Subject: ladling arm for our casting cells

We set up and run gravity-casting cells in other firms' foundries, and we build our own equipment. Ladling aluminium by hand is hot work that we can hardly staff any more. We need a six-axis ladling arm on a floor track that scoops from the furnace, carries the metal to the moulds and pours it. We'd build 60 a year.

Each scoop should bring at least 6 kg of melt, carried level and poured right out. The bath lies 700 mm above the floor and 1.8 m from the track's centreline. The arm must reach 2240 mm from its upright axis to the middle of its wrist, and turn 140° each way. The track needs 1400 mm of travel, at 600 mm/s or more with the ladle empty.

The frame must fit a floor strip of 2700 x 1100 mm, held by M16 anchors. Our trucks lift 1200 kg, and that is the limit for the whole machine without its cabinet. The cell gives it three-phase 400 V and 15 kW. The cabinet stands apart. We own other tools, so the tool face must follow ISO 9409-1-80-6-M8.

The machine has to find the melt's surface by itself, and stop if that sensing fails. The ladle end sees splash and radiant heat from metal at about 700 °C. A fence keeps people out.

Our fitters travel. They must be able to change any motor with the arm left on its track, and to lubricate the whole track from one place.

Our works welds, machines, bends sheet and paints. Foundries, moulders, forges, gear cutters, heat treaters and electronics firms supply us, and we buy standard drives and bearings.

**Design reasoning**

**Working back from the bath**

To scoop, the ladle's far rim must dip below the surface. At 60° of tilt that rim lies 116 mm under the ladle's pivot, and the pivot lies 869 mm under the wrist centre. With the bath at 700 mm, the wrist works about 1680 mm above the floor.

I put the shoulder at 957 mm height and 270 mm ahead of the upright axis, with 850 mm to the elbow joint. The forearm's 1103 mm and its 200 mm offset make another 1121 mm. Stretched level, that gives 270 + 850 + 1121 = 2241 mm. A forearm of 1100 mm would end 2 mm short of the 2240 asked. At scooping height the arm still reaches 270 + √(1971² − 723²) ≈ 2100 mm, against the 1800 mm asked.

**A track that is also pulled upward**

With the arm stretched across the track, its weight tips the carriage with about 2.5 kN m. The rails stand 630 mm apart, so one gains 4 kN and the other loses as much. Each carries only about 3 kN of dead weight, so the far rail is pulled up. Plain rollers would lift off. Size 30 profile rails with three ball blocks each hold both ways.

A ball screw would need at least 1.6 m between its bearings. A 32 mm screw on simple supports whirls near 1300 rpm, while a 20 mm lead needs 1800 rpm for 600 mm/s. A thicker screw with a longer lead would do, but a rack has no such limit. Its 30-tooth, module 2 pinion moves 188 mm a turn, so 600 mm/s through a 10:1 gearbox needs 1910 rpm. The 2.5 kW, 12 N m servo is rated at about 1990.

The teeth sit 72 mm under the gearbox. Overhung, a 25 mm shaft would see 3000 N × 72 mm / 1534 mm³ = 141 MPa at rated force, and 375 MPa at the 8000 N peak. A bearing right over the teeth cuts the lever to about 21 mm.

The frame is welded from 120 x 200 x 6 box section, on feet 1168 mm apart. Seven kilonewtons at mid-span bend a beam by about 0.05 mm. Welding moves it far more than that, so the rail pads are milled afterwards.

**Torque, joint by joint**

My mass estimates are 65 kg for the upper arm, 50 for the elbow, 22 for forearm and fork, 13 for the wrist, 27 for the tool and 7 for the melt.

- J1 carries no weight in its direction of turning. The stretched arm has some 410 kg m², so 60°/s in half a second takes 860 N m. The drive gives 2000.
- J2 holds 65 × 0.42 + 50 × 0.95 + 22 × 1.5 + 47 × 1.97 ≈ 200 kg m, or about 2000 N m, and 230 more with the tool held out level. The drive gives 3100, so no balancer is needed.
- J3 holds about 710 N m, or 940 with the tool held out level, against 1500.
- J4 and J5 are worst with the tool's column level: 27 × 0.6 + 7 × 1.04 ≈ 23.5 kg m, or 230 N m, against 270 and 300.
- J6 sees about 33 N m against 76.

A parallel link could bring J3's drive down to the shoulder. It would save 29 kg × 0.85 m, or 240 N m, at J2, which has that to spare. The rod and its joints would also limit the arm's swing. I keep the drive in the elbow.

J1 to J4 have cycloidal reducers, J5 and J6 strain-wave units with crossed roller bearings. All are bought, as are the braked servos with absolute encoders.

**Iron near the floor, aluminium further out**

At 60 a year, wooden patterns and sand suit the links. Die-casting tools would see too few shots. The turret alone holds a gear room, a grease room and drive seats on two axes, which would take many welds and still need the same machining.

The base is grey iron. Turret and upper arm are ductile iron. From the elbow on, every kilogram loads J2 and J3, so elbow, forearm, fork and wrist body are aluminium A356. The forearm's 104/88 mm tube sees about 660 N m at its root with the tool held out level, or 12 MPa, so stiffness rules there. Castings carry 3 mm of stock on most machined faces. The flanges from J1 to the tool centre on pilots, and a diamond pin clocks each.

**A slim wrist**

A J5 servo on its own axis would stand 160 mm out from the fork. Laid across the fork's root, it drives through a 15 mm toothed belt under a cover 33 mm high. The plate that carries the servo slides to tension the belt. The J6 servo lies inside the wrist body.

**Keeping the ladle's motor away from the melt**

The wrist could tilt the ladle, but pouring would then swing the whole column. The ladle gets its own axis instead. A motor at the pivot would hang about 0.1 m over the bath. I put it 552 mm higher and bring the motion down inside the column by 08B chain.

Ladle and melt need 14 kg × 9.81 × 0.19 m = 26 N m, and the drive gives 80. On a 26.5 mm sprocket radius that is a 3 kN pull.

The chain runs on dry graphite and the lower shaft in bronze bushes, since grease would burn. A welded steel shoe closes the column's foot. The ladle is bare grey iron, which the foundry coats with its own wash.

Up to its round rim, and without the spout, the bowl holds about 4.6 litres. Scooping at 60° loses 283 cm² × 5.5 cm, which leaves 3 litres, or 7.3 kg.

**Feeling for the surface**

Three stainless probes hang beside the column. The melt closes the circuit between the outer two, and the middle one, set 25 mm higher for work, reports overtravel. Two cores run out to each probe and back in a loop that is closed at rest, so a broken core or a blown fuse stops the arm just as the melt does.

**Leads through turning joints**

Twelve servo leads and two earth wires rise through J1's hollow middle, which is 50 mm wide at the rubber bush in its foot. About 1100 mm of lead lies between grips, so 160° of turn twists it by 145° a metre. The wrist's leads pass a 24 mm bore in J4. Leads for ladle and probes run outside in a conduit, with loops left for the joints. A drag chain with 200 mm bend radius serves the carriage.

**Building it and keeping it running**

The track comes first, then the carriage with its drive. Base, J1 reducer and turret are joined on the bench and bolted down as one. Upper arm, elbow, forearm, fork and wrist follow. The leads are fed in from the base, plugs first, and the tool goes on last.

Most servos come off by their own flange screws. J5's comes out with its sliding plate, and J6's comes out below with its reducer, once the tool is off. The arm must be propped before a J2 or J3 servo is pulled, because its brake goes with it. It needs an adjustable strut that bolts across either joint, to be sized for J2's 2230 N m. J4's and J5's brakes go with their servos too, so the tool must first hang plumb or come off. One distributor on the carriage feeds all six blocks and the pinion.

**Check against the brief**

- Melt: 7.3 kg by geometry against 6, met. It is carried level at 90°. The ladle turns on to 190°, where its lower wall falls toward the spout: met by geometry, dross to be tested.
- Bath position: met, 2100 mm against 1800.
- Reach: met, 2241 mm against 2240.
- J1: ±160° against 140°, met.
- Travel: 1480 mm from buffer to buffer. With only 1400 the carriage would touch a buffer at each end of its work. The controller uses 1400 and keeps 40 mm in hand at each end, met.
- Track speed: 600 mm/s lies within the servo's rating, met. The last 120 mm before each buffer are held to 250 mm/s.
- Floor strip: 2486 x 990 mm, met. Feet take M16 anchors in 18 mm holes, met.
- Mass: estimated at 1100 kg against 1200, without the jacket and the stops for J1 and J2; to be weighed with them before release.
- Supply: 400 V, met. The motors' ratings add up to 15.3 kW, so they can't all run at full load together. The controller must cap their joint draw at 15 kW; what a cycle draws has to be worked out, then tested.
- Tool face: 80 mm pitch circle, six M8 threads, 50 mm pilot and 8 mm pin hole, met. The J6 reducer's output would be 112 mm across, and a tool that centres on the outside wouldn't fit. It is turned to the standard's 100 mm, met.
- Surface sensing: provided, to be tested in melt. It stops the arm for a broken core or a blown fuse, but doesn't notice a tip that is lost or crusted over. So the controller stops any dip that has met no melt 25 mm under the last surface. The column's foot then still hangs 27 mm over that surface. A scoop of 3 litres lowers a bath of 0.2 m² by 15 mm; a smaller bath needs its own depth. A refill lifts the surface, so the tips must be checked before the next dip.
- Motor changes: missed for J2 and J3 until they have their strut, met for the rest. One lubrication point: met.
- Heat and splash: missed until the arm has its jacket. The column hangs over the bath, where ordinary paint would burn, so it has silicone paint for 600 °C, to be tested there. The arm has ordinary paint. Forearm, wrist and conduit need an aluminised jacket that lets the joints turn, with wider clips in which the conduit still slides. Its cut and thickness, and from them the clips, have to be worked out. How warm the J5 and J6 servos run under it is to be tested. The probes' PTFE block hangs 250 mm over the melt and stands about 260 °C; whether it and the ladle's servo need a heat shield must be settled before release.

Weak spots: Only the track and J3 have hard stops; the other axes rely on limits in the controller. J1 and J2 need padded stops too, to be sized for full speed. J4 has 40 N m in hand at its worst pose, so the wrist is held to 45°/s with melt aboard. The outside conduit can snag, and its loops need a trial over all ranges.

The model below doesn't have the strut, the stops for J1 and J2, or the jacket with its clips yet. All of them hold up its release: strut and stops for your fitters' safety, the jacket for your brief.

design.py (build123d, millimetres) builds the pieces and their assembly, and ends with product, the parts list, where each made piece names the folder of its shop programs. Its other words: bodies: what moves as one, the first standing still; joins: how the copies of a body hold; joints: a tree, each at 0 in the pose drawn; stops: copies that meet at the end of a range; couples: gears, screws, belts and cables; cables: drawn only; order: each copy with the way it comes from, and how far; show: about six seconds of the product at work; stands: false if it is held, hung or bolted down; mounted: what a wall, door or bench holds; slings: cloth or cord fast to two bodies; yearly: how many are made in a year; spec: the ratings, loads, sizes and flows of such a product; drives: what moves each axis; tools: tool points with their payload. Part 1 of 6:

FILE: design.py
"""Six-axis ladling arm on a floor track: eight servo axes, 2240 mm reach, 1400 mm stroke."""

import math
from collections import namedtuple
from functools import cache

from build123d import *


# ---------------------------------------------------------------- axes and pose
TRACK_AT = -515  # the J1 axis along the track, from its middle
SHOULDER_X, SHOULDER_Z = 270, 957
ARM_L, ELBOW_Z, FOREARM_L = 850, 200, 1103
FLANGE_Z = -167  # tool flange, from the wrist centre
SWING, LEAN, RISE, TILT = -7.5, 22.7, 6.3, 4.4  # J1; upper arm from upright; forearm from level; tool from plumb

WORLD = Location()
CARRIAGE = Pos(0, TRACK_AT, 0)
TURRET = CARRIAGE * Rot(0, 0, SWING)
ARM = TURRET * Pos(SHOULDER_X, 0, SHOULDER_Z) * Rot(0, -LEAN, 0)
ELBOW = ARM * Pos(0, 0, ARM_L) * Rot(0, LEAN - RISE, 0) * Pos(0, 0, ELBOW_Z)
WRIST = ELBOW * Pos(FOREARM_L, 0, 0) * Rot(0, RISE + TILT, 0)

# ---------------------------------------------------------------- shop standards
STOCK = 3  # machining stock on castings
SPOT = 2  # depth of a spot face in a casting
LEAD = 0.6  # lead-in chamfer of bores, spigots and shaft ends
SLIP, WIDE_SLIP = 0.04, 0.1  # what a spigot or shaft is under its bore; under a wide, milled one
TIGHT, K5 = 0.02, 0.012  # what a large bearing's seat is over its bore, or a dowel's hole under its pin; the seat of a bearing up to 30
DRAFT = math.tan(math.radians(1.5))
PITCH = {3: 0.5, 4: 0.7, 5: 0.8, 6: 1, 8: 1.25, 10: 1.5, 12: 1.75, 16: 2, 20: 2.5}
TAP_DRILL = {3: 2.5, 4: 3.3, 5: 4.2, 6: 5, 8: 6.8, 10: 8.5, 12: 10.2, 16: 14, 20: 17.5}
FINE_PITCH = {8: 1, 12: 1.5}  # of the grease and vent plugs
CLEAR = {3: 3.4, 4: 4.5, 5: 5.5, 6: 6.6, 8: 9, 10: 11, 12: 13.5, 16: 17.5, 20: 22}
HEAD = {3: 5.5, 4: 7, 5: 8.5, 6: 10, 8: 13, 10: 16, 12: 18, 16: 24, 20: 30}  # ISO 4762
SINK = {3: 6.5, 4: 8, 5: 10, 6: 11, 8: 15, 10: 18, 12: 20, 16: 26, 20: 33}
HEX_KEY = {3: 2.5, 4: 3, 5: 4, 6: 5, 8: 6, 10: 8, 12: 10, 16: 14, 20: 17}
SPANNER = {5: 8, 6: 10, 8: 13}
END_WASHER = {10: (11, 34, 3), 12: (13.5, 44, 4)}  # DIN 440 R
KEYS = {14: (5, 2.3), 19: (6, 2.8), 20: (6, 2.8), 22: (6, 2.8), 25: (8, 3.3), 35: (10, 3.3), 40: (8, 2.3), 90: (12, 3.3)}  # shaft: DIN 6885 key's width, depth in the hub
KEY_H = {20: 6, 25: 7}
DRILL_POINT = 140
DOWEL_L = {4: 10, 5: 12, 6: 16, 8: 20, 10: 24, 12: 32}  # of the dowels that clock a flange
DIAMOND_LAND, DIAMOND_ANGLE = 0.1, 70  # of a diamond pin: the width of its lands, in diameters, and the angle between the flats beside each
PIN_COLLAR, PIN_SINK = 1, 1.5  # how far a shouldered pin's collar stands out, and the depth of its counterbore
EDGE_BREAK = 0.3  # of the cut edges of sheet and plate that is too long to tumble
FLOAT = 1  # end float of a support bearing whose shaft a reducer locates
PLUG_M, PLUG_SHANK, PLUG_COLLAR, PLUG_RING = 12, 12, (17, 3), (12.2, 16, 1.5)  # DIN 908 screw plug, and its DIN 7603 ring
VENT_M, VENT_L = 8, 8  # DIN 906 taper plug
SEAL_SHOULDER = 3  # width of the shoulder that a shaft seal is pressed against
SQUEEZED, GROOVE = 0.8, 1.35  # depth and width of an O-ring's groove, in cords
LOW = (Align.CENTER, Align.CENTER, Align.MIN)

# ---------------------------------------------------------------- machined features
# Each stands on a plane whose normal points out of the metal; lift is the stock over that plane.
Seat = namedtuple("Seat", "at d depth core lift lead", defaults=(0, 0, 0, 0))  # a round face or bore; core: the hole that is there already
Pocket = namedtuple("Pocket", "at w h r depth lift rim", defaults=(0, 0, 0))  # a flat or recess with round corners; rim: only so wide a band holds metal
Bevel = namedtuple("Bevel", "at w h r")  # a chamfer like a lead-in, round the rim of a machined flange or pad
Holes = namedtuple("Holes", "at points d depth kind sink lift port", defaults=("drill", None, 0, 0))  # kind: drill, blind, tap, tap through or ream; port: a fine thread, drilled on through so much wall


def face(normal, x=0.0, y=0.0, z=0.0):
    way = {"+X": (1, 0, 0), "-X": (-1, 0, 0), "+Y": (0, 1, 0), "-Y": (0, -1, 0), "+Z": (0, 0, 1), "-Z": (0, 0, -1)}[normal]
    return Plane((x, y, z), (0, 1, 0) if "X" in normal else (1, 0, 0), way)


def polar(r, angle):
    return r * math.cos(math.radians(angle)), r * math.sin(math.radians(angle))


def ring(r, count, start=0.0):
    return [polar(r, start + 360 * k / count) for k in range(count)]


def grid(dx, dy):
    return [(i * dx / 2, j * dy / 2) for i in (-1, 1) for j in (-1, 1)]


def row(pitch, count):
    return [(k - (count - 1) / 2) * pitch for k in range(count)]


def radial(r, angle, z):
    """The plane that touches a cylinder about Z."""
    return Plane((*polar(r, angle), z), (0, 0, 1), (*polar(1, angle), 0))


def tapped(at, points, m, depth, through=False):
    return Holes(at, points, m, depth, "tap through" if through else "tap")


def bolted(at, points, m, depth, sunk=None, lift=0):
    """Clearance holes for M screws, counterbored if sunk."""
    return Holes(at, points, CLEAR[m], depth, "drill", (SINK[m], sunk) if sunk else None, lift)


def round_bevel(at, r):
    return Bevel(at, 2 * r, 2 * r, r)


def pinned(at, points, d, tight=False, through=None):
    """Reamed holes for half of a dowel, which is pressed into the tight one."""
    return Holes(at, points, d - TIGHT * tight, through or DOWEL_L[d] / 2, "ream")


def shouldered(at, points, d, depth=None):
    """The tight hole of a shouldered pin, whose collar the other flange shuts in."""
    return pinned(at, points, d, True, depth)._replace(sink=(d + 2 * PIN_COLLAR + 1, PIN_SINK))


def grease_ports(at, points, wall):
    """Counterbored, so that the plug's collar lies flush on its ring."""
    sunk = PLUG_COLLAR[1] + PLUG_RING[2]
    return Holes(at, points, PLUG_M, sunk + PLUG_SHANK + 1.5, "tap", (PLUG_COLLAR[0] + 1, sunk), 1, wall)


def seal_bore(at, seal, depth, wall):
    """The seal stops on a shoulder; the throat behind it runs on through the wall."""
    throat = seal[1] - 2 * SEAL_SHOULDER
    return [Seat(at, seal[1], depth, throat - 2 * STOCK, lead=LEAD), Seat(at.offset(-depth), throat, wall - depth + 0.5, throat - 2 * STOCK)]


def seen_from_behind(points):
    return [(x, -y) for x, y in points]


def thread_pitch(holes):
    return (FINE_PITCH if holes.port else PITCH).get(holes.d, 0)


def tap_drill(holes):
    return holes.d - FINE_PITCH[holes.d] if holes.port else TAP_DRILL[holes.d]


def drilled_depth(holes):
    """A blind thread is drilled three pitches deeper; a through hole's drill breaks clear."""
    return max(holes.depth + {"tap": 3 * thread_pitch(holes), "tap through": 0.5, "ream": 1}.get(holes.kind, 0), holes.port + 0.5)


def spun(profile):
    """A solid about Z from a closed (radius, z) profile."""
    return Solid.revolve(Face(Wire.make_polygon([(r, 0, z) for r, z in profile])), 360, Axis.Z)


def oblong(w, h, r):
    """A rectangle with round corners; a slot or a circle if they meet."""
    with BuildSketch() as sketch:
        if w == h == 2 * r:
            Circle(r)
        elif 2 * r >= min(w, h):
            SlotOverall(max(w, h), min(w, h), rotation=90 * (h > w))
        else:
            RectangleRounded(w, h, r)
    return sketch.face()


def cutters(cuts):
    """What the tools take away, as solids."""
    solids = []
    for cut in cuts:
        if isinstance(cut, Seat):
            r, c = cut.d / 2, cut.lead
            mouth = [(r, -c), (r + c, 0), (r + c, cut.lift + 0.01)] if c else [(r, cut.lift + 0.01)]
            solids.append(cut.at.location * spun([(0, -cut.depth), (r, -cut.depth), *mouth, (0, cut.lift + 0.01)]))
        elif isinstance(cut, Pocket):
            solids.append(cut.at.location * Pos(0, 0, -cut.depth) * Solid.extrude(oblong(cut.w, cut.h, cut.r), (0, 0, cut.depth + cut.lift + 0.01)))
        elif isinstance(cut, Bevel):
            rim = lambda grow, z: Pos(0, 0, z) * oblong(cut.w + 2 * grow, cut.h + 2 * grow, cut.r + grow)
            solids.append(cut.at.location * (Solid.extrude(rim(0.8, -LEAD - 1), (0, 0, LEAD + 1.5)) - Solid.extrude_taper(rim(2, -LEAD - 2), (0, 0, LEAD + 3), 45)))
        else:
            r, top, floor = cut.d / 2, cut.lift + 0.01, -drilled_depth(cut)
            core = tap_drill(cut) / 2 if cut.kind == "tap" else r
            wall = [(core, floor), (core, -cut.depth), (r, -cut.depth)] if cut.kind == "tap" else [(r, floor)]
            mouth = [(r, -cut.sink[1]), (cut.sink[0] / 2, -cut.sink[1]), (cut.sink[0] / 2, top)] if cut.sink else [(r, top)]
            hole = spun([(0, floor - core / math.tan(math.radians(DRILL_POINT / 2))), *wall, *mouth, (0, top)])
            solids += [cut.at.location * Pos(*p) * hole for p in cut.points]
    return solids


def heads(holes, over=0.0):
    """Where the screws of these holes bear."""
    return [holes.at.location * Pos(*p, over - (holes.sink[1] if holes.sink else 0)) for p in holes.points]


def threads(*cuts):
    """The tapped holes of a bought piece."""
    return [{"male": False, "d": c.d, "pitch": thread_pitch(c), "from": list(c.at.from_local_coords(p)), "to": list(c.at.from_local_coords((*p, -c.depth)))}
            for c in cuts if isinstance(c, Holes) and "tap" in c.kind for p in c.points]


# ---------------------------------------------------------------- turned pieces, gears and folded sheet
Turned = namedtuple("Turned", "outside inside", defaults=((),))  # steps of (diameter, from z, to z), rising along Z


def stepped(steps, inward):
    """The (radius, z) line along the steps, with every outer edge chamfered."""
    line, way = [], -1 if inward else 1
    for k, (d, z0, z1) in enumerate(steps):
        before = steps[k - 1][0] if k and steps[k - 1][2] == z0 else None
        after = steps[k + 1][0] if k + 1 < len(steps) and steps[k + 1][1] == z1 else None
        line += [(d / 2 - way * LEAD, z0), (d / 2, z0 + LEAD)] if before is None or (d - before) * way > 0 else [(d / 2, z0)]
        line += [(d / 2, z1 - LEAD), (d / 2 - way * LEAD, z1)] if after is None or (d - after) * way > 0 else [(d / 2, z1)]
    return line


def bore_line(piece):
    """The inside of a turned piece from its lower end up; a blind bore ends flat."""
    low, high, line = piece.outside[0][1], piece.outside[-1][2], []
    steps = [(0, low, piece.inside[0][1] if piece.inside else high)] if not piece.inside or piece.inside[0][1] > low else []
    for step in piece.inside:
        steps += [(0, steps[-1][2], step[1]), step] if steps and steps[-1][2] < step[1] else [step]
    steps += [(0, steps[-1][2], high)] if steps[-1][2] < high else []
    for r, z in stepped(steps, True):
        r = 0 if r <= LEAD else r
        line += [(r, z)] if not line or r or line[-1][0] or z in (low, high) or any(z in s[1:] for s in piece.inside) else []
    return [p for k, p in enumerate(line) if p[0] or k in (0, len(line) - 1) or line[k - 1][0] or line[k + 1][0]]


def turned(piece):
    return spun(stepped(piece.outside, False) + bore_line(piece)[::-1])


def drilled_ring(piece, cuts):
    with BuildPart() as ring_:
        add(turned(piece))
        add(cutters(cuts), mode=Mode.SUBTRACT)
    return ring_.part


def keyway(d, z0, z1):
    w, deep = KEYS[d]
    return Solid.make_box(d / 2 + deep, w, z1 - z0, Plane((0, -w / 2, z0)))


def shaft_key(d, z0, z1):
    w, deep = KEYS[d]
    return Solid.make_box(d / 2 + deep - 0.2, w - SLIP, z1 - z0, Plane((0, SLIP / 2 - w / 2, z0)))


def key_seat(d, angle, z, length):
    w, deep = KEYS[d]
    return Pocket(radial(d / 2, angle, z), length, w, w / 2, KEY_H[d] - deep + 0.3)


def key_in(frame, seat):
    return [frame * seat.at.offset(-seat.depth).location]


Gear = namedtuple("Gear", "module teeth z0 z1 bore hubs set_z set_m")  # hubs: steps below and above the teeth
BACKLASH = 0.06  # of the module, on each wheel


def gear_blank(gear):
    steps = sorted([(gear.module * (gear.teeth + 2), gear.z0, gear.z1), *gear.hubs], key=lambda s: s[1])
    return Turned(steps, [(gear.bore, steps[0][1], steps[-1][2])])


def gear_set_screw(gear):
    hub = next(d for d, z0, z1 in gear.hubs if z0 < gear.set_z < z1)
    return tapped(radial(hub / 2, 90, gear.set_z), [(0, 0)], gear.set_m, (hub - gear.bore) / 2 + 1, True)


def gear_outline(gear):
    """The involute teeth of a 20 degree spur gear; a tooth stands on +X."""
    m, n = gear.module, gear.teeth
    pitch, alpha = m * n / 2, math.radians(20)
    base, root, tip = pitch * math.cos(alpha), pitch - 1.25 * m, pitch + m
    involute = lambda r: math.tan(a := math.acos(min(base / r, 1))) - a
    half = lambda r: math.degrees((math.pi - 2 * BACKLASH) / (2 * n) + involute(pitch) - involute(r))
    start = max(base, root + 0.3 * m)
    foot, edges = half(start) + math.degrees(0.12 * m / root), []
    for k in range(n):
        at = 360 * k / n
        rise, fall = ([polar(r, at + way * half(r)) for r in (start + (tip - start) * (j / 4) ** 1.5 for j in range(5))] for way in (-1, 1))
        edges += [Edge.make_line(polar(root, at - foot), rise[0]), Edge.make_spline([Vector(p) for p in rise]), Edge.make_three_point_arc(rise[-1], polar(tip, at), fall[-1]),
                  Edge.make_spline([Vector(p) for p in fall[::-1]]), Edge.make_line(fall[0], polar(root, at + foot)), Edge.make_line(polar(root, at + foot), polar(root, at + 360 / n - foot))]
    return Face(Wire(edges))


def spur_gear(gear):
    blank = gear_blank(gear)
    root = gear.module * (gear.teeth - 2.5) - 0.1
    with BuildPart() as wheel:
        add(turned(blank._replace(outside=[(min(d, root) if z0 == gear.z0 else d, z0, z1) for d, z0, z1 in blank.outside])))
        add(keyway(gear.bore, *blank.inside[0][1:]), mode=Mode.SUBTRACT)
        add(cutters([gear_set_screw(gear)]), mode=Mode.SUBTRACT)
        with BuildSketch(Plane.XY.offset(gear.z0)):
            add(gear_outline(gear))
            Circle(root / 2 - 2 * LEAD, mode=Mode.SUBTRACT)
        extrude(amount=gear.z1 - gear.z0)
    return wheel.part


def set_screw_at(bore, z, length):
    """A set screw a quarter turn from the key, with its tip on the shaft."""
    return radial((bore - SLIP) / 2 + length, 90, z).location


Folded = namedtuple("Folded", "path t r length")  # path: the sheet's middle line in (x, z); r: inside radius; length along Y, centred


def folded(sheet, edge=0):
    """edge: how far the cut edges of its outline are broken."""
    with BuildPart() as part:
        with BuildSketch(Plane.XZ):
            with BuildLine():
                FilletPolyline(*sheet.path, radius=sheet.r + sheet.t / 2)
            trace(line_width=sheet.t)
        extrude(amount=sheet.length / 2, both=True)
        if edge:
            ends = [Vector(x, 0, z) for x, z in (sheet.path[0], sheet.path[-1])]
            rim = [f for f in part.faces() if abs(f.center().Y) > sheet.length / 4 or any((f.center() - end).length < 0.01 for end in ends)]
            chamfer({e for f in rim for e in f.edges() if e.length > sheet.t + 0.01}, edge)
    return part.part


# ---------------------------------------------------------------- standard parts
@cache
def make_screw(m, length):
    """ISO 4762 socket cap screw."""
    c = min(0.12 * m, 0.6)
    with BuildPart() as screw:
        add(spun([(0, -length), (m / 2 - c, -length), (m / 2, c - length), (m / 2, 0), (HEAD[m] / 2, 0), (HEAD[m] / 2, 0.9 * m), (HEAD[m] / 2 - 0.1 * m, m), (0, m)]))
        with BuildSketch(Plane.XY.offset(m)):
            RegularPolygon(HEX_KEY[m] / 2, 6, major_radius=False)
        extrude(amount=-0.55 * m, mode=Mode.SUBTRACT)
    return screw.part


@cache
def make_button_screw(m, length):
    """ISO 7380 button head screw."""
    c = min(0.12 * m, 0.6)
    with BuildPart() as screw:
        add(spun([(0, -length), (m / 2 - c, -length), (m / 2, c - length), (m / 2, 0), (0.95 * m, 0), (0.95 * m, 0.08 * m), (0.86 * m, 0.22 * m), (0.65 * m, 0.42 * m), (0.38 * m, 0.55 * m), (0, 0.55 * m)]))
        with BuildSketch(Plane.XY.offset(0.55 * m)):
            RegularPolygon(0.3 * m, 6, major_radius=False)
        extrude(amount=-0.33 * m, mode=Mode.SUBTRACT)
    return screw.part


@cache
def make_flange_screw(m, length):
    """ISO 7380-2 button head screw, with locking ribs under its flange."""
    with BuildPart() as screw:
        add(make_button_screw(m, length))
        Cylinder(1.18 * m, 0.16 * m, align=LOW)
    return screw.part


@cache
def make_hex_bolt(m, length):
    """ISO 4014 and ISO 4017 hexagon bolt."""
    c = min(0.12 * m, 0.6)
    with BuildPart() as bolt:
        add(hexagon(m, 0.7 * m))
        add(spun([(0, -length), (m / 2 - c, -length), (m / 2, c - length), (m / 2, 0), (0, 0)]))
    return bolt.part


def make_lock_nut(m):
    """ISO 7042 all-metal lock nut."""
    with BuildPart() as nut:
        add(hexagon(m, m))
        Cylinder(m / 2, m, align=LOW, mode=Mode.SUBTRACT)
    return nut.part


def hexagon(m, height):
    r = SPANNER[m] / 2
    with BuildPart() as head:
        with BuildSketch():
            RegularPolygon(r, 6, major_radius=False)
        extrude(amount=height)
        add(spun([(0, 0), (r - 0.05, 0), (1.2 * r, 0.12 * r), (1.2 * r, height - 0.12 * r), (r - 0.05, height), (0, height)]), mode=Mode.INTERSECT)
    return head.part


def make_washer(bore, outside, thick):
    with BuildPart() as washer:
        Cylinder(outside / 2, thick, align=LOW)
        Cylinder(bore / 2, thick, align=LOW, mode=Mode.SUBTRACT)
    return washer.part


@cache
def make_key(d, length):
    """DIN 6885 A parallel key."""
    with BuildPart() as key:
        with BuildSketch():
            SlotOverall(length - SLIP, KEYS[d][0] - SLIP / 2)
        extrude(amount=KEY_H[d])
    return key.part


@cache
def make_set_screw(m, length):
    """ISO 4026 set screw."""
    c = min(0.12 * m, 0.6)
    with BuildPart() as screw:
        add(spun([(0, -length), (m / 2 - c, -length), (m / 2, c - length), (m / 2, 0), (0, 0)]))
        with BuildSketch():
            RegularPolygon(m / 4, 6, major_radius=False)
        extrude(amount=-0.4 * m, mode=Mode.SUBTRACT)
    return screw.part


@cache
def make_screw_plug():
    """DIN 908 screw plug; its collar bears on z = 0."""
    r, pitch, (collar, high) = PLUG_M / 2, FINE_PITCH[PLUG_M], PLUG_COLLAR
    with BuildPart() as screw:
        add(spun([(0, -PLUG_SHANK), (r - 1, -PLUG_SHANK), (r, 1 - PLUG_SHANK), (r, -1.5 * pitch), (r - 0.8 * pitch, -1.5 * pitch), (r - 0.8 * pitch, 0),
                  (collar / 2, 0), (collar / 2, high - 0.5), (collar / 2 - 0.5, high), (0, high)]))
        with BuildSketch(Plane.XY.offset(high)):
            RegularPolygon(PLUG_M / 4, 6, major_radius=False)
        extrude(amount=-7, mode=Mode.SUBTRACT)
    return screw.part


@cache
def make_taper_plug():
    """DIN 906 plug. Its thread, which tapers 1 in 16 and so wedges tight, is drawn at its gauge diameter."""
    with BuildPart() as screw:
        add(spun([(0, -VENT_L), (VENT_M / 2 - 0.7, -VENT_L), (VENT_M / 2, 0.7 - VENT_L), (VENT_M / 2, 0), (0, 0)]))
        with BuildSketch():
            RegularPolygon(VENT_M / 4, 6, major_radius=False)
        extrude(amount=-VENT_L / 2, mode=Mode.SUBTRACT)
    return screw.part


@cache
def make_dowel(d, length):
    """ISO 2338 dowel pin."""
    with BuildPart() as pin:
        add(turned(Turned([(d, 0, length)])))
    return pin.part


@cache
def make_diamond_pin(d, length, collar):
    """Its round lower half, ground to m6, is pressed in. The head bears only on two lands, at +Y and -Y, so it clocks a flange whose hole lies a little off along X"""
    r, head, slope = d / 2, (d - SLIP) / 2, math.tan(math.radians(DIAMOND_ANGLE / 2))
    tip = head + DIAMOND_LAND * r / slope
    with BuildPart() as pin:
        add(spun([(0, 0), (r - LEAD, 0), (r, LEAD), (r, length / 2), (head, length / 2), (head, length - LEAD), (head - LEAD, length), (0, length)]))
        with BuildSketch(Plane.XY.offset(length / 2)):
            Circle(d)
            Polygon((tip * slope, 0), (0, tip), (-tip * slope, 0), (0, -tip), align=None, mode=Mode.SUBTRACT)
        extrude(amount=length / 2, mode=Mode.SUBTRACT)
        if collar:
            with Locations((0, 0, length / 2 - PIN_SINK)):
                Cylinder(r + PIN_COLLAR, PIN_SINK - 0.1, align=LOW)
    return pin.part


@cache
def make_lip_seal(shaft, bore, width):
    """DIN 3760 shaft seal of fluororubber; its lip lies on the shaft."""
    r, big = shaft / 2, bore / 2
    with BuildPart() as seal:
        add(spun([(big, 0), (big, width), (r + 1, width), (r + 1, width - 2), (r, 2), (r + 1, 0.5), (r + 2.5, 0.5), (r + 2.5, width - 2), (big - 1.5, width - 2), (big - 1.5, 0)]))
    return seal.part


def make_o_ring(d, cord):
    """As it is sold: its groove squeezes it by a sixth to a fifth."""
    with BuildPart() as o_ring:
        Torus((d + cord) / 2, cord / 2)
    return o_ring.part


def sealed_pilot(at, o_ring, d, depth, core):
    """A pilot bore with a step at its mouth, in which the flange squeezes an O-ring."""
    step = SQUEEZED * o_ring[1]
    return [Seat(at, round(d + 2 * GROOVE * o_ring[1], 1), step, core), Seat(at.offset(-step), d, depth - step, core, lead=LEAD)]


def make_edge_ring(d, wall):
    """Of rubber, stretched over the end of a cable tube, which stands on z = 0."""
    r, inner, grip = d / 2, d / 2 - wall, (d - 0.6) / 2
    with BuildPart() as edge_ring:
        add(spun([(inner, 0), (grip, 0), (grip, 4), (r + 2, 4), (r + 2, -4), (inner, -4)]))
        fillet(edge_ring.edges().group_by(Axis.Z)[0], 1.8)
    return edge_ring.part


def make_cable_bush(hole, length, leads):
    """Of rubber, squeezed into its hole, so that it grips the leads (x, y, diameter). The slit that opens it is left off"""
    with BuildPart() as bush:
        add(turned(Turned([(hole + 0.6, 0, length)])))
        for x, y, d in leads:
            with Locations((x, y)):
                Cylinder(d / 2, length, align=LOW, mode=Mode.SUBTRACT)
    return bush.part


def make_cable_tube(d, wall, length):
    """Its ends are tapered, to pass the seal's lip."""
    with BuildPart() as tube:
        add(spun([(d / 2 - wall, 0), *tube_skin(d, length), (d / 2 - wall, length)]))
    return tube.part


def tube_skin(d, length):
    return [(d / 2 - 0.5, 0), (d / 2, 2), (d / 2, length - 2), (d / 2 - 0.5, length)]


def guide_bush(tube, seat):
    """It centres a cable tube next to its seal"""
    return Turned([(seat - SLIP, 0, 8)], [(tube + 0.08, 0, 8)])


@cache
def make_bearing_ring(bore, outside, width, outer):
    """A deep groove ball bearing: the inner ring with its groove, or the outer ring with its shields and, as a rib, its balls"""
    wall = 0.3 * (outside - bore) / 2
    race, split = outside / 2 - wall, bore / 2 + wall + 0.05 * outer
    groove = [(split, 0.3 * width), (split - 0.4 * wall, 0.4 * width), (split - 0.4 * wall, 0.6 * width), (split, 0.7 * width)]
    with BuildPart() as bearing:
        if outer:
            add(spun([(split, 0.3), *groove, (split, width - 0.3), (race, width - 0.3), (race, width), (outside / 2, width), (outside / 2, 0), (race, 0), (race, 0.3)]))
        else:
            add(spun([(bore / 2, 0), (split, 0), *groove, (split, width), (bore / 2, width)]))
    return bearing.part


# ---------------------------------------------------------------- servo motors and reducers
# A servo's flange lies on z = 0, its shaft points down and its plugs look along -X.
Servo = namedtuple("Servo", "size length flange circle screw pilot pilot_h shaft shaft_l flying", defaults=(False,))
SERVO_J1 = Servo(180, 200, 18, 200, 12, 114.3, 4, 35, 79)
SERVO_J2 = Servo(180, 222, 18, 200, 12, 114.3, 4, 35, 79)
SERVO_130 = Servo(130, 218, 12, 145, 8, 110, 5, 22, 55)
SERVO_80 = Servo(80, 160, 8, 90, 6, 70, 3, 19, 35)
SERVO_60 = Servo(60, 138, 7, 70, 5, 50, 3, 14, 30)
SERVO_J6 = SERVO_60._replace(flying=True)  # with flying leads, which leave it opposite the cable ring


def servo_screws(servo):
    return ring(servo.circle / 2, 4, 45)


def servo_plugs(servo):
    """Power and encoder plug: (diameter, z, how far from the axis it ends)."""
    s, cap = servo.size, 0.18 * servo.length
    if servo.flying:
        return [(11, 84, s / 2 + 4), (10, 98, s / 2 + 4)]
    if s > 100:
        return [(44, servo.length - cap - 48, s / 2 + 85), (26, servo.length - cap / 2, s / 2 + 25)]
    return [(16, servo.length - cap - 14, s / 2 + 6), (13, servo.length - cap / 2, s / 2 + 4)]


def rotor_steps(servo, play):
    """Shaft, magnet drum, brake disc and encoder disc"""
    s, l, r = servo.size, servo.length, (servo.shaft - SLIP) / 2
    steps = [(r, 0.12 * l), (0.26 * s, 0.58 * l), (r, 0.66 * l), (0.3 * s, 0.69 * l), (r / 2, 0.88 * l), (0.15 * s, 0.9 * l)]
    line, z = [(0, -servo.shaft_l), (r - LEAD, -servo.shaft_l), (r + play, LEAD - servo.shaft_l)], None
    for k, (radius, top) in enumerate(steps):
        grow = play if k + 1 == len(steps) or steps[k + 1][0] < radius else -play
        line += ([(radius + play, z)] if z else []) + [(radius + play, top + grow)]
        z = top + grow
    return line + [(0, z)]


@cache
def make_servo_case(servo):
    s, cap = servo.size, 0.18 * servo.length
    body, notch = servo.length - cap, s - 2 * (polar(servo.circle / 2, 45)[0] - HEAD[servo.screw] / 2 - 1.5)
    with BuildPart() as case:
        with BuildSketch():
            RectangleRounded(s, s, 0.07 * s)
        extrude(amount=servo.flange)
        with BuildSketch(Plane.XY.offset(servo.flange)):
            Rectangle(s - 1, s - 1)
            with GridLocations(s, s, 2, 2):
                RectangleRounded(notch, notch, notch / 5, mode=Mode.SUBTRACT)
        extrude(amount=body - servo.flange)
        if s > 100:
            with BuildSketch(Plane.XY.offset(servo.flange + 8)):  # cooling ribs
                with PolarLocations(s / 2, 4):
                    with GridLocations(1, (s - notch) / 9, 1, 8):
                        Rectangle(6, 5)
            extrude(amount=body - servo.flange - 34, mode=Mode.SUBTRACT)
            with Locations([(*p, body) for p in ring(0.41 * s if s > 150 else 0.44 * s, 4, 45)]):  # heads of the tie screws
                add(make_screw(6 if s > 150 else 4, 8))
        with BuildSketch(Plane.XY.offset(body)):  # encoder cap
            Circle(0.33 * s if s > 150 else 0.4 * s)
            if s > 150:
                with PolarLocations(0.33 * s, 18, 40, 296):
                    Rectangle(5, 4, mode=Mode.SUBTRACT)
        extrude(amount=cap)
        for d, z, reach in servo_plugs(servo):
            nut = [(0.4 * d, s / 2 + 14), (d / 2, s / 2 + 14), (d / 2, reach - 0.25 * d), (0.36 * d, reach - 0.2 * d)] if s > 100 else [(0.4 * d, reach - 3), (d / 2, reach - 3)]
            add(face("-X", z=z).location * spun([(0, 0.2 * s), (0.4 * d, 0.2 * s), *nut, (nut[-1][0], reach), (0, reach)]))
        with Locations((0, 0, -servo.pilot_h)):
            Cylinder((servo.pilot - SLIP) / 2, servo.pilot_h, align=LOW)
        add(spun(rotor_steps(servo, 0.1)), mode=Mode.SUBTRACT)
        add(cutters([bolted(face("+Z", z=servo.flange), servo_screws(servo), servo.screw, servo.flange)]), mode=Mode.SUBTRACT)
    return case.part


@cache
def make_servo_rotor(servo):
    with BuildPart() as rotor:
        add(spun(rotor_steps(servo, 0)))
        add(shaft_key(servo.shaft, 2 - servo.shaft_l, -servo.pilot_h - 5))
    return rotor.part


# A reducer's case seats on z = 0 and its output looks up. Discs, pins and teeth are inside the bought unit
Reducer = namedtuple("Reducer", "flange flange_t spigot spigot_h body body_h out out_h bore circle count screw")
REDUCER_J1 = Reducer(370, 83, 300, 12, 0, 0, 270, 90, 70, 336, 8, 10)
REDUCER_J2 = Reducer(325, 23, 284, 15, 278, 90, 250, 97, 57, 300, 16, 12)
REDUCER_J3 = Reducer(230, 17, 195, 12, 192, 64, 160, 74, 40, 210, 16, 8)
REDUCER_J4 = Reducer(192, 21, 152, 16, 150, 48, 124, 56, 30, 174, 16, 6)
REDUCER_J5 = Reducer(164, 28, 124, 8, 136, 37, 100, 39, 41, 150, 16, 5)
CORD, LARGE_FACE_RING, SMALL_FACE_RING = 3, 80, 50  # the O-rings of the greased reducers
SLEEVE_TAPER, BONDED_SEAL = (2, 6), {8: (8.7, 14, 1), 12: (12.7, 18, 1.5)}  # an input gear's lead-in, and the seal under its bolt


def spigot_ring(unit):
    return unit.spigot - 5, CORD


def face_ring(unit):
    return LARGE_FACE_RING if unit.bore > 50 else SMALL_FACE_RING, CORD


def ring_groove(r0, r1, z0, z1):
    return spun([(r0, z0), (r1, z0), (r1, z1), (r0, z1)])


def case_screws(unit):
    return ring(unit.circle / 2, unit.count, 22.5)


def case_holes(unit):
    return bolted(face("+Z", z=unit.flange_t), case_screws(unit), unit.screw, unit.flange_t)


def case_dowel(unit):
    """Between two screws: its place and its diameter."""
    return [polar(unit.circle / 2, 22.5 + 180 / unit.count)], min(unit.screw, 10)


def case_dowel_hole(unit):
    points, d = case_dowel(unit)
    return pinned(face("-Z"), seen_from_behind(points), d, True, unit.flange_t)


def race_line(unit, play):
    r, top = (unit.out - SLIP) / 2 + play, max(unit.body_h, unit.flange_t)
    return [(r, 1 - unit.spigot_h), (r, 0.15 * top - play), (r + 6, 0.15 * top - play), (r + 6, 0.8 * top + play), (r, 0.8 * top + play)]


@cache
def make_reducer_case(unit, closed=False):
    r, spigot, top = (unit.out - SLIP) / 2 + 0.1, (unit.spigot - SLIP) / 2, max(unit.body_h, unit.flange_t)
    body = [(unit.body / 2, unit.flange_t), (unit.body / 2, top)] if unit.body else []
    with BuildPart() as case:
        add(spun([(r, -unit.spigot_h), (spigot - LEAD, -unit.spigot_h), (spigot, LEAD - unit.spigot_h), (spigot, 0), (unit.flange / 2 - 1, 0), (unit.flange / 2, 1), (unit.flange / 2, unit.flange_t - 1),
                  (unit.flange / 2 - 1, unit.flange_t), *body, (r, top), *race_line(unit, 0.1)[:0:-1]]))
        if closed:
            add(spun([(0, -unit.spigot_h), (r + 1, -unit.spigot_h), (r + 1, 0.9 - unit.spigot_h), (0, 0.9 - unit.spigot_h)]))  # a blind cover keeps the grease in
        else:
            add(ring_groove(spigot_ring(unit)[0] / 2, spigot + 1, *(z - unit.spigot_h / 2 for z in row(GROOVE * CORD, 2))), mode=Mode.SUBTRACT)
        add(cutters([case_holes(unit), case_dowel_hole(unit)]), mode=Mode.SUBTRACT)
    return case.part


def reducer_output(unit, cuts, closed=False):
    r = (unit.out - SLIP) / 2
    with BuildPart() as output:
        add(spun([(unit.bore / 2, 1 - unit.spigot_h), *race_line(unit, 0), (r, unit.out_h - LEAD), (r - LEAD, unit.out_h), (unit.bore / 2, unit.out_h)]))
        add(cutters(cuts), mode=Mode.SUBTRACT)
        if not closed:
            add(ring_groove(*(sum(face_ring(unit)) / 2 + x for x in row(GROOVE * CORD, 2)), unit.out_h - SQUEEZED * CORD, unit.out_h + 1), mode=Mode.SUBTRACT)
    return output.part


def input_gear(servo, d, gap, length, m):
    """The reducer's input gear, in the servo's coordinates: a keyed sleeve that ends in the sun pinion. A bolt through the pinion draws it onto the shaft's end,
    so that the sleeve is unbroken where the seal's lip passes, and a taper leads the lip onto it."""
    taper_r, taper_l = SLEEVE_TAPER
    nose, pinion = -servo.shaft_l - 2 - taper_l, 0.325 * d
    skin = [(pinion - LEAD, -length), (pinion, LEAD - length), (pinion, nose), (d / 2 - taper_r, nose), (d / 2, nose + taper_l), (d / 2, -gap - LEAD), (d / 2 - LEAD, -gap)]
    bore = [(servo.shaft / 2 + LEAD, -gap), (servo.shaft / 2, -gap - LEAD), (servo.shaft / 2, -servo.shaft_l), (CLEAR[m] / 2, -servo.shaft_l), (CLEAR[m] / 2, -length)]
    with BuildPart() as gear:
        add(spun(skin + bore))
        add(keyway(servo.shaft, -servo.shaft_l, -gap), mode=Mode.SUBTRACT)
    return gear.part


@cache
def make_tapped_rotor(servo, m):
    with BuildPart() as rotor:
        add(make_servo_rotor(servo))
        add(cutters([end_thread(servo.shaft_l, m)]), mode=Mode.SUBTRACT)
    return rotor.part


@cache
def make_motor_coupling(servo):
    """The keyed input of a gearbox, in the servo's coordinates"""
    with BuildPart() as coupling:
        add(turned(Turned([(2 * servo.shaft, -servo.shaft_l - 6, -servo.pilot_h - 3)], [(servo.shaft, -servo.shaft_l - 1, -servo.pilot_h - 3)])))
        add(keyway(servo.shaft, -servo.shaft_l - 1, 0), mode=Mode.SUBTRACT)
    return coupling.part


def motor_socket(servo, z):
    """What a gearbox has for its servo, whose flange lies at z."""
    top = face("+Z", z=z)
    return [Seat(top, servo.pilot, servo.pilot_h + 1, lead=LEAD), Seat(top, servo.shaft + 6, servo.pilot_h + 3), Seat(top.offset(-servo.pilot_h - 2.9), 2 * servo.shaft + 0.2, servo.shaft_l + 3.4 - servo.pilot_h),
            tapped(top, servo_screws(servo), servo.screw, 2 * servo.screw + 1)]


# A planetary gearbox stands on z = 0 with its shaft down; the shaft steps down from its collar through these (diameter, length from the flange).
Gearbox = namedtuple("Gearbox", "servo size height flange pilot circle screw steps")


def gearbox_threads(box):
    return tapped(face("-Z"), ring(box.circle / 2, 4, 45), box.screw, box.flange, True)


def gearbox_holes(box, plate_t):
    """In the plate under it: the screws go in from behind."""
    return bolted(face("-Z"), gearbox_threads(box).points, box.screw, plate_t, box.screw + 1)


def gearbox_shaft(box, play):
    """The shaft, and the planet carrier that holds it in"""
    ends = [14 - play] + [-length for _, length in box.steps]
    shaft = stepped([(d + 2 * play, z0, z1) for (d, _), z1, z0 in zip(box.steps, ends, ends[1:])][::-1], False)[:-2]
    r, carrier, top = box.steps[0][0] / 2 + play, 0.3 * box.size + play, box.height - box.servo.shaft_l - 6.3 + play
    return spun([(0, ends[-1]), *shaft, (r, ends[0]), (carrier, ends[0]), (carrier, 40 + play), (box.servo.shaft + play, 40 + play), (box.servo.shaft + play, top), (0, top)])


def make_gearbox_case(box):
    neck, notch = 0.7 * box.height, box.size - 2 * (polar(box.circle / 2, 45)[0] - HEAD[box.screw] / 2 - 2)
    with BuildPart() as case:
        with BuildSketch():
            RectangleRounded(box.size, box.size, 6)
        extrude(amount=neck)
        with BuildSketch(Plane.XY.offset(box.flange)):  # fluted corners
            with GridLocations(box.size, box.size, 2, 2):
                RectangleRounded(notch, notch, notch / 5)
        extrude(amount=neck - box.flange, mode=Mode.SUBTRACT)
        with BuildSketch(Plane.XY.offset(neck)):
            RectangleRounded(box.servo.size, box.servo.size, 0.07 * box.servo.size)
        extrude(amount=box.height - neck)
        with Locations((0, 0, -5)):
            Cylinder((box.pilot - SLIP) / 2, 5, align=LOW)
        add([gearbox_shaft(box, 0.1), *cutters([gearbox_threads(box), *motor_socket(box.servo, box.height)])], mode=Mode.SUBTRACT)
    return case.part


def end_thread(length, m):
    """DIN 332 centre thread in the end of a shaft that points down."""
    return tapped(face("-Z", z=-length), [(0, 0)], m, 2.2 * m)


# ================================================================ track
FRAME_L, TRACK_W = 2456, 710
END_T, END_Z0, END_Z1, NOTCH_W, NOTCH_Z, END_R, END_EDGE = 15, 10, 298, 400, 210, 20, 2
FOOT_T, FOOT_W, FOOT_OUT, GUSSET_T, GUSSET_H = 15, 120, 140, 10, 75
BEAM_W, BEAM_H, BEAM_WALL, BEAM_R = 120, 200, 6, 10
BEAM_X = (TRACK_W - BEAM_W) / 2
PAD_T, PAD_STOCK, LAND_H = 20, 25, 4  # the land is the shoulder of the rail and of the rack
PAD_Z = FOOT_T + BEAM_H + PAD_T
TIE_W, TIE_H, TIE_WALL, TIE_R, TIE_L = 80, 120, 6, 8, TRACK_W - 2 * BEAM_W
TIE_Y = row((FRAME_L - TIE_W) / 4, 5)
FOOT_Y = row((FRAME_L - FOOT_W) / 2, 3)
CAP_T, CAP_BEVEL = 12, 4.5  # the bevel takes the weld, which is dressed flush
END_SCREW_X, END_SCREW_Z = 305, (65, 145)
RAIL_X, RAIL_L, RAIL_W, RAIL_H, RAIL_PITCH, RAIL_HOLES = 315, 2440, 28, 26, 80, 31  # profile rail, size 30
BLOCK_W, BLOCK_L, BLOCK_H, BLOCK_HOLES, BLOCK_Y = 60, 97, 45, 40, (-255, 80, 415)
RACK_MODULE, RACK_TEETH, RACK_W, RACK_BACK, RACK_SCREW_X = 2, 386, 24, 255, 246
RACK_SCREW_Y = row(125, 19)
LAND_X = (RACK_BACK, RAIL_X - RAIL_W / 2)
DUCT_W, DUCT_H, DUCT_L, DUCT_WALL = 32, 30, 2400, 2
DUCT_X = RACK_BACK - DUCT_W / 2
SENSOR_W, SENSOR_L, SENSOR_H, SENSOR_TAIL, SENSOR_REACH = 18, 34, 11, 8, 18  # from its screw to the lead's end, and to the middle of the active face
SENSOR_X, SENSOR_Y = 274, (-1037, 943)  # the outer guide blocks pass the travel sensors at 2, 120 before the buffers; from there on the controller allows 250 mm/s
SENSOR_LEAD_Y = 31  # where a sensor's lead enters the duct
STRIP_T, STRIP_Z0, STRIP_Z1, STRIP_IN, STRIP_SCREW_Z = 2, 217, 311, 35, 226
STRIP_SCREW_Y = (-1125, -610, 0, 610, 1125)
TRAY_T, TRAY_GAP = 2, 2
BUFFER_W, BUFFER_H, BUFFER_T, BUFFER_X, BUFFER_Z, BUFFER_HOLES = 96, 38, 23, 288, 283, 50
PLATE_W, PLATE_T, PLATE_STOCK, PLATE_Y0, PLATE_Y1 = 690, 25, 30, -320, 610
BLOCK_STEP, BLOCK_SEAT_X = 3, (BLOCK_W / 2 - RAIL_X, RAIL_X - BLOCK_W / 2 - 1)  # the blocks on the rack's side lie against their shoulder, the others follow their rail
DECK_Z = PAD_Z + BLOCK_H + PLATE_T
TRACK_PINION = Gear(RACK_MODULE, 30, 16, 38, 25, [(45, 0, 16), (36, 38, 40)], 8, 6)
PINION_BEARING, PINION_BEARING_Z, PINION_KEY_L = (25, 62, 17), PAD_Z + RACK_W + 2, 32  # right over the teeth
PINION_Z = PINION_BEARING_Z - TRACK_PINION.hubs[-1][2]
DRIVE_X, DRIVE_Y = -(RACK_BACK - RACK_W + RACK_MODULE) + RACK_MODULE * TRACK_PINION.teeth / 2, 530
DRIVE_PLATE_W, DRIVE_PLATE_L, DRIVE_PLATE_T, DRIVE_SLOTS = 180, 150, 15, grid(146, 116)
GEARBOX_Z = DECK_Z + DRIVE_PLATE_T
TRACK_GEARBOX = Gearbox(SERVO_130, 115, 128, 12, 80, 130, 8, ((33, GEARBOX_Z - PINION_BEARING_Z - PINION_BEARING[2]), (PINION_BEARING[0] + K5, GEARBOX_Z - PINION_BEARING_Z),
                                                              (TRACK_PINION.bore - SLIP, GEARBOX_Z - PINION_Z - 1)))
TRACK_SHAFT_CUTS = [key_seat(TRACK_PINION.bore, 0, PINION_Z + 20 - GEARBOX_Z, PINION_KEY_L), end_thread(TRACK_GEARBOX.steps[-1][1], 10)]
CARRIER_FOOT, CARRIER_FLANGE, CARRIER_T, CARRIER_D = PINION_BEARING_Z - DECK_Z, 120, 12, 80  # the pinion's bearing floats in its carrier
CARRIER = Turned([(CARRIER_D, CARRIER_FOOT, -CARRIER_T), (CARRIER_FLANGE, -CARRIER_T, 0), (TRACK_GEARBOX.pilot - SLIP, 0, 6)],
                 [(PINION_BEARING[1], CARRIER_FOOT, CARRIER_FOOT + PINION_BEARING[2] + FLOAT), (54, CARRIER_FOOT + PINION_BEARING[2] + FLOAT, 6)])
CARRIER_HOLES = bolted(face("-Z", z=-CARRIER_T), ring(52, 4), 8, CARRIER_T)
OIL_PORT = Holes(radial(CARRIER_D / 2, 0, CARRIER_FOOT + 22), [(0, 0)], 4, 14)  # the seventh oil line feeds the open bearing, from which the oil runs onto the teeth
OILER_X, OILER_Y, OILER_L, OILER_W, OILER_H, OILER_OUTLETS = -50, 525, 150, 24, 22, row(17, 7)
OIL_HOLE_X, OIL_HOLE_D = 50, 20  # where its lines pass the plate
CHAIN_X, CHAIN_W, CHAIN_H, CHAIN_R, CHAIN_Z, CHAIN_PITCH, CHAIN_WALL, CHAIN_BAR = -414, 84, 50, 200, 67, 62.8, 8, 6
CHAIN_MOVING_Y, CHAIN_LOWER, CHAIN_UPPER = 350, 3, 9  # links in the two runs: each run lasts to its end of the stroke, where the loop stays 16 clear of the end foot's gusset
CHAIN_LOOP_Y = TRACK_AT + CHAIN_MOVING_Y + CHAIN_UPPER * CHAIN_PITCH
CHAIN_FIXED_Y = CHAIN_LOOP_Y - CHAIN_LOWER * CHAIN_PITCH
CHAIN_END_L, CHAIN_END_SCREW_Y, RELIEF_Y, RELIEF_L = 60, 42, 72, 20  # from the last pin: the end bracket, its screws and the strain relief
CHAIN_LEADS = [(-23, 0, 20), (-1, 0, 20), (16.5, -8, 10), (15, 8, 7), (28, -8, 8), (23.5, 8, 6), (30.5, 8, 4)]  # across, toward the inside of the bend, diameter
TROUGH_Y, TROUGH_L, TROUGH_H = 560, 920, 38
BRACKET_FOOT_X = -280

ANCHOR_X, JACK_X = 112, 45  # from the beam's side
FRAME_EARTH = tapped(face("+Z", z=FOOT_T), [(78, 25)], 6, FOOT_T, True)
FOOT_CUTS = [Holes(face("+Z", z=FOOT_T), [(ANCHOR_X, 0)], 18, FOOT_T), tapped(face("+Z", z=FOOT_T), [(JACK_X, 0)], 12, FOOT_T, True), FRAME_EARTH]  # M16 anchor and jacking screw
CAP_CUTS = [tapped(face("+Z", z=CAP_T), [(END_SCREW_X - BEAM_X, z - FOOT_T - BEAM_H / 2) for z in END_SCREW_Z], 10, CAP_T, True)]
TRAY_SCREW_X = (-200, 200)
TIE_CUTS = [tapped(face("+Z", z=TIE_H / 2), [(x, 0) for x in TRAY_SCREW_X], 5, TIE_WALL, True), tapped(face("-Y", y=-TIE_W / 2), [(0, END_SCREW_Z[0] - FOOT_T - TIE_H / 2)], 6, TIE_WALL, True)]
PAD_TOP = face("+Z", z=PAD_T / 2)

PAD_CUTS = [tapped(PAD_TOP, [(RAIL_X - BEAM_X, y) for y in row(RAIL_PITCH, RAIL_HOLES)], 8, PAD_T, True), tapped(PAD_TOP, [(RACK_SCREW_X - BEAM_X, y) for y in RACK_SCREW_Y], 6, PAD_T, True),
            tapped(PAD_TOP.offset(LAND_H), [(SENSOR_X - BEAM_X, y) for y in SENSOR_Y], 4, 10), tapped(face("+X", BEAM_W / 2), [(y, STRIP_SCREW_Z - PAD_Z + PAD_T / 2) for y in STRIP_SCREW_Y], 5, 10)]
END_FACE = face("+Z", z=END_T)
END_SCREWS = bolted(END_FACE, [(s * END_SCREW_X, z) for s in (-1, 1) for z in END_SCREW_Z], 10, END_T, 10)
TIE_SCREW = bolted(END_FACE, [(0, END_SCREW_Z[0])], 6, END_T, 6)
END_CABLE_HOLE, END_CABLE_D, SENSOR_LEADS = (268, 249), 18, [(0, 3.2, 5), (0, -3.2, 5)]
END_CUTS = [END_SCREWS, TIE_SCREW, tapped(END_FACE, [(s * BUFFER_X + x, BUFFER_Z - 8) for s in (-1, 1) for x in row(BUFFER_HOLES, 2)], 6, END_T, True), Holes(END_FACE, [END_CABLE_HOLE], END_CABLE_D, END_T)]
RAIL_SCREWS = Holes(face("+Z", z=RAIL_H), [(0, y) for y in row(RAIL_PITCH, RAIL_HOLES)], 9, RAIL_H, sink=(14, 12))
BLOCK_THREADS = tapped(face("+Z", z=BLOCK_H), grid(BLOCK_HOLES, BLOCK_HOLES), 8, 11)
RACK_SCREWS = bolted(face("+Z", z=RACK_W), [(RACK_BACK - RACK_SCREW_X, y) for y in RACK_SCREW_Y], 6, RACK_W, 7)
DUCT_SCREWS = bolted(face("+Z", z=DUCT_WALL), [(RACK_SCREW_X - DUCT_X, y) for y in RACK_SCREW_Y[1::4]], 6, DUCT_WALL)
BUFFER_SCREWS = bolted(face("+Z", z=BUFFER_T), [(x, -8) for x in row(BUFFER_HOLES, 2)], 6, BUFFER_T, 17)
TRAY_SCREWS = bolted(face("+Z", z=TRAY_T), [(x, y) for x in TRAY_SCREW_X for y in TIE_Y], 5, TRAY_T)
STRIP = Folded([(STRIP_T / 2, STRIP_Z0), (STRIP_T / 2, STRIP_Z1 - STRIP_T / 2), (-STRIP_IN + STRIP_T, STRIP_Z1 - STRIP_T / 2)], STRIP_T, 2, FRAME_L - 2)
STRIP_SCREWS = bolted(face("+X", STRIP_T), [(y, STRIP_SCREW_Z) for y in STRIP_SCREW_Y], 5, STRIP_T)
TROUGH_TOP, BRACKET_TOP, BRACKET_Y = CHAIN_Z - CHAIN_H / 2, CHAIN_Z + 2 * CHAIN_R - CHAIN_H / 2, CHAIN_MOVING_Y - 45
TROUGH = Folded([(-TRACK_W / 2 - 2.5, TROUGH_TOP + TROUGH_H), (-TRACK_W / 2 - 2.5, TROUGH_TOP - 2.5), (-470, TROUGH_TOP - 2.5), (-470, TROUGH_TOP + TROUGH_H)], 5, 5, TROUGH_L)
CHAIN_END_HOLES, RELIEF_H = [(x, -CHAIN_END_SCREW_Y) for x in row(36, 2)], CHAIN_H - CHAIN_BAR
RELIEF_SCREWS = bolted(face("+Z", z=RELIEF_H), [(x, -RELIEF_Y) for x in row(CHAIN_W - CHAIN_WALL, 2)], 5, RELIEF_H)
TROUGH_CUTS = [tapped(face("+Z", CHAIN_X, CHAIN_FIXED_Y - TROUGH_Y, TROUGH_TOP), CHAIN_END_HOLES + RELIEF_SCREWS.points, 5, TROUGH.t, True)]
BRACKET = Folded([(-255, DECK_Z + 2.5), (-316, DECK_Z + 2.5), (-316, BRACKET_TOP - 2.5), (-462, BRACKET_TOP - 2.5)], 5, 5, 80)
BRACKET_SCREWS = bolted(face("+Z", z=DECK_Z + BRACKET.t), [(BRACKET_FOOT_X, y) for y in row(40, 2)], 8, BRACKET.t)
BRACKET_CUTS = [BRACKET_SCREWS, tapped(face("+Z", CHAIN_X, CHAIN_MOVING_Y - BRACKET_Y, BRACKET_TOP), CHAIN_END_HOLES + RELIEF_SCREWS.points, 5, BRACKET.t, True)]
CHAIN_ENDS = [face("+Z", CHAIN_X, CHAIN_FIXED_Y, TROUGH_TOP), face("+Z", CHAIN_X, TRACK_AT + CHAIN_MOVING_Y, BRACKET_TOP)]
CHAIN_END_SCREWS = [bolted(end.offset(CHAIN_BAR), CHAIN_END_HOLES, 5, CHAIN_BAR) for end in CHAIN_ENDS]

BASE_BOLTS = [polar(275, a + b) for a in (45, 135, 225, 315) for b in (-9, 9)]
BASE_DOWELS = [polar(285, a) for a in (45, 225)]
PLATE_TOP = face("+Z", z=PLATE_T)
BLOCK_SCREWS = bolted(PLATE_TOP, [(s * RAIL_X + i, y + j) for s in (-1, 1) for y in BLOCK_Y for i, j in BLOCK_THREADS.points], 8, PLATE_T, 9)
OILER_SCREWS = bolted(face("+Z", z=OILER_H), [(0, y) for y in row(OILER_L - 16, 2)], 5, OILER_H)
DRIVE_HOLE, PLATE_R, EARTH_AT, LUG_T = CARRIER_FLANGE + 8, 6, (-275, 170), 1  # the earth point
PLATE_MIDDLE_T, PLATE_EDGE = PLATE_T + BLOCK_STEP, 1
BASE_DOWEL_HOLE, BASE_PIN_HOLE = pinned(PLATE_TOP, BASE_DOWELS[:1], 12, True), shouldered(PLATE_TOP, BASE_DOWELS[1:], 12)
PLATE_CUTS = [BLOCK_SCREWS, tapped(PLATE_TOP, BASE_BOLTS, 20, PLATE_MIDDLE_T, True), BASE_DOWEL_HOLE, BASE_PIN_HOLE, Holes(PLATE_TOP, [(OIL_HOLE_X, OILER_Y)], OIL_HOLE_D, PLATE_MIDDLE_T),
              tapped(PLATE_TOP, [(DRIVE_X + x, DRIVE_Y + y) for x, y in DRIVE_SLOTS], 10, PLATE_MIDDLE_T, True), tapped(PLATE_TOP, [(OILER_X, OILER_Y + y) for _, y in OILER_SCREWS.points], 5, 12),
              tapped(PLATE_TOP, [(x, BRACKET_Y + y) for x, y in BRACKET_SCREWS.points], 8, 14), tapped(PLATE_TOP, [EARTH_AT], 6, 12)]
DRIVE_PLATE_TOP = face("+Z", z=DRIVE_PLATE_T)
DRIVE_PLATE_CUTS = [Seat(DRIVE_PLATE_TOP, TRACK_GEARBOX.pilot, DRIVE_PLATE_T + 0.5, lead=LEAD), gearbox_holes(TRACK_GEARBOX, DRIVE_PLATE_T),
                    Seat(face("-Z"), TRACK_GEARBOX.pilot, 1, TRACK_GEARBOX.pilot, lead=LEAD), tapped(face("-Z"), CARRIER_HOLES.points, 8, DRIVE_PLATE_T, True),
                    *(Pocket(face("+Z", x, y, DRIVE_PLATE_T), 15, 11, 5.5, DRIVE_PLATE_T + 0.5) for x, y in DRIVE_SLOTS)]  # the slots set the mesh


def box_tube(w, h, wall, r, length, across):
    with BuildPart() as tube:
        with BuildSketch(across):
            RectangleRounded(w, h, r)
            RectangleRounded(w - 2 * wall, h - 2 * wall, r - wall, mode=Mode.SUBTRACT)
        extrude(amount=length / 2, both=True)
    return tube.part


@cache
def make_beam():
    with BuildPart() as beam:
        add(box_tube(BEAM_W, BEAM_H, BEAM_WALL, BEAM_R, FRAME_L, Plane.XZ))
    return beam.part


@cache
def make_rail_pad():
    with BuildPart() as pad:
        Box(BEAM_W, FRAME_L, PAD_T)
        with Locations((LAND_X[0] - BEAM_X, 0, PAD_T / 2)):
            Box(LAND_X[1] - LAND_X[0], FRAME_L, LAND_H, align=(Align.MIN, Align.CENTER, Align.MIN))
        add(cutters(PAD_CUTS), mode=Mode.SUBTRACT)
    return pad.part


@cache
def make_cross_tie():
    with BuildPart() as tie:
        add(box_tube(TIE_W, TIE_H, TIE_WALL, TIE_R, TIE_L, Plane.YZ))
        add(cutters(TIE_CUTS), mode=Mode.SUBTRACT)
    return tie.part


@cache
def make_beam_cap():
    with BuildPart() as cap:
        with BuildSketch():
            RectangleRounded(BEAM_W - 2 * BEAM_WALL, BEAM_H - 2 * BEAM_WALL, BEAM_R - BEAM_WALL)
        extrude(amount=CAP_T)
        for z, inset in ((0, CAP_BEVEL), (CAP_BEVEL + 1, -1), (CAP_T - CAP_BEVEL - 1, -1), (CAP_T, CAP_BEVEL)):
            with BuildSketch(Plane.XY.offset(z)):
                Rectangle(BEAM_W - 2 * (BEAM_WALL + inset), BEAM_H - 2 * (BEAM_WALL + inset))
        loft(ruled=True, mode=Mode.INTERSECT)
        add(cutters(CAP_CUTS), mode=Mode.SUBTRACT)
    return cap.part


@cache
def make_foot():
    with BuildPart() as foot:
        with BuildSketch():
            with Locations(((FOOT_OUT - BEAM_W) / 2, 0)):
                RectangleRounded(FOOT_OUT + BEAM_W, FOOT_W, 2)
        extrude(amount=FOOT_T)
        add(cutters(FOOT_CUTS), mode=Mode.SUBTRACT)
    return foot.part


@cache
def make_gusset():
    with BuildPart() as gusset:
        with BuildSketch():
            Polygon((0, 0), (FOOT_OUT - 2, 0), (FOOT_OUT - 2, 3), (4, GUSSET_H), (0, GUSSET_H), align=None)
        extrude(amount=GUSSET_T)
    return gusset.part


def end_plate_outline():
    with BuildSketch() as outline:
        with Locations((0, END_Z0)):
            Rectangle(TRACK_W, END_Z1 - END_Z0, align=(Align.CENTER, Align.MIN))
        with Locations((0, NOTCH_Z)):
            Rectangle(NOTCH_W, END_Z1, align=(Align.CENTER, Align.MIN), mode=Mode.SUBTRACT)
        fillet(outline.vertices(), END_R)
    return outline.face()


@cache
def make_end_plate():
    with BuildPart() as plate:
        extrude(end_plate_outline(), amount=END_T, dir=(0, 0, 1))
        chamfer(plate.edges().group_by(Axis.Z)[-1], END_EDGE)
        chamfer(plate.edges().group_by(Axis.Z)[0], EDGE_BREAK)
        add(cutters(END_CUTS), mode=Mode.SUBTRACT)
    return plate.part


@cache
def make_cover_strip():
    with BuildPart() as strip:
        add(folded(STRIP, EDGE_BREAK))
        add(cutters([STRIP_SCREWS]), mode=Mode.SUBTRACT)
    return strip.part


def make_tray():
    with BuildPart() as tray:
        with BuildSketch():
            RectangleRounded(TIE_L - 2 * TRAY_GAP, FRAME_L - 2 * TRAY_GAP, 3)
        extrude(amount=TRAY_T)
        add(cutters([TRAY_SCREWS]), mode=Mode.SUBTRACT)
    return tray.part


def make_chain_trough():
    with BuildPart() as trough:
        add(folded(TROUGH, EDGE_BREAK))
        add(cutters(TROUGH_CUTS), mode=Mode.SUBTRACT)
    return trough.part


def make_chain_bracket():
    with BuildPart() as bracket:
        add(folded(BRACKET))
        add(cutters(BRACKET_CUTS), mode=Mode.SUBTRACT)
    return bracket.part


def carriage_outline():
    with BuildSketch() as outline:
        with Locations((0, (PLATE_Y0 + PLATE_Y1) / 2)):
            RectangleRounded(PLATE_W, PLATE_Y1 - PLATE_Y0, PLATE_R)
        with Locations((DRIVE_X, DRIVE_Y)):
            Circle(DRIVE_HOLE / 2, mode=Mode.SUBTRACT)
    return outline.face()


def make_carriage_plate():
    with BuildPart() as plate:
        extrude(Pos(0, 0, -BLOCK_STEP) * carriage_outline(), amount=PLATE_MIDDLE_T, dir=(0, 0, 1))
        chamfer(plate.faces().sort_by(Axis.Z)[-1].outer_wire().edges(), PLATE_EDGE)
        for x, side in zip(BLOCK_SEAT_X, (Align.MAX, Align.MIN)):
            with Locations((x, PLATE_Y0, 0)):
                Box(2 * BLOCK_W, PLATE_Y1 - PLATE_Y0, BLOCK_STEP, align=(side, Align.MIN, Align.MAX), mode=Mode.SUBTRACT)
        add(cutters(PLATE_CUTS), mode=Mode.SUBTRACT)
    return plate.part


@cache
def make_earth_lug():
    with BuildPart() as lug:
        with BuildSketch():
            Circle(6)
            Rectangle(20, 6, align=(Align.MAX, Align.CENTER))
            Circle(3.2, mode=Mode.SUBTRACT)
        extrude(amount=LUG_T)
        with BuildSketch(face("-X", -11, z=3.2)):  # crimp barrel
            Circle(3)
        extrude(amount=9)
    return lug.part


def make_drive_plate():
    with BuildPart() as plate:
        Box(DRIVE_PLATE_W, DRIVE_PLATE_L, DRIVE_PLATE_T, align=LOW)
        add(cutters(DRIVE_PLATE_CUTS), mode=Mode.SUBTRACT)
    return plate.part


def make_bearing_carrier():
    return drilled_ring(CARRIER, [CARRIER_HOLES, OIL_PORT])


def make_track_gearbox_output():
    with BuildPart() as shaft:
        add(gearbox_shaft(TRACK_GEARBOX, 0))
        add(cutters(TRACK_SHAFT_CUTS), mode=Mode.SUBTRACT)
    return shaft.part


def make_track_pinion():
    return spur_gear(TRACK_PINION)


def rail_section(length, play):
    w, n, h = RAIL_W / 2 + play, 10.25 + play, RAIL_H
    half = [(w, -play), (w, h * 0.45), (n, h * 0.58), (n, h * 0.68), (w, h * 0.8), (w, h * 0.95 + play), (w - h * 0.05, h + play)]
    return Solid.extrude(Face(Wire.make_polygon([(x, -length / 2, z) for x, z in half + [(-x, z) for x, z in half[::-1]]])), (0, length, 0))


@cache
def make_rail():
    with BuildPart() as rail:
        add(rail_section(RAIL_L, 0))
        add(cutters([RAIL_SCREWS]), mode=Mode.SUBTRACT)
    return rail.part


@cache
def make_guide_block():
    with BuildPart() as block:
        with Locations((0, 0, 6)):
            Box(BLOCK_W, 70, BLOCK_H - 6, align=LOW)
            Box(BLOCK_W - 2, BLOCK_L, BLOCK_H - 8, align=LOW)  # end caps and wipers
        add(rail_section(BLOCK_L, 0.1), mode=Mode.SUBTRACT)
        add(cutters([BLOCK_THREADS]), mode=Mode.SUBTRACT)
    return block.part
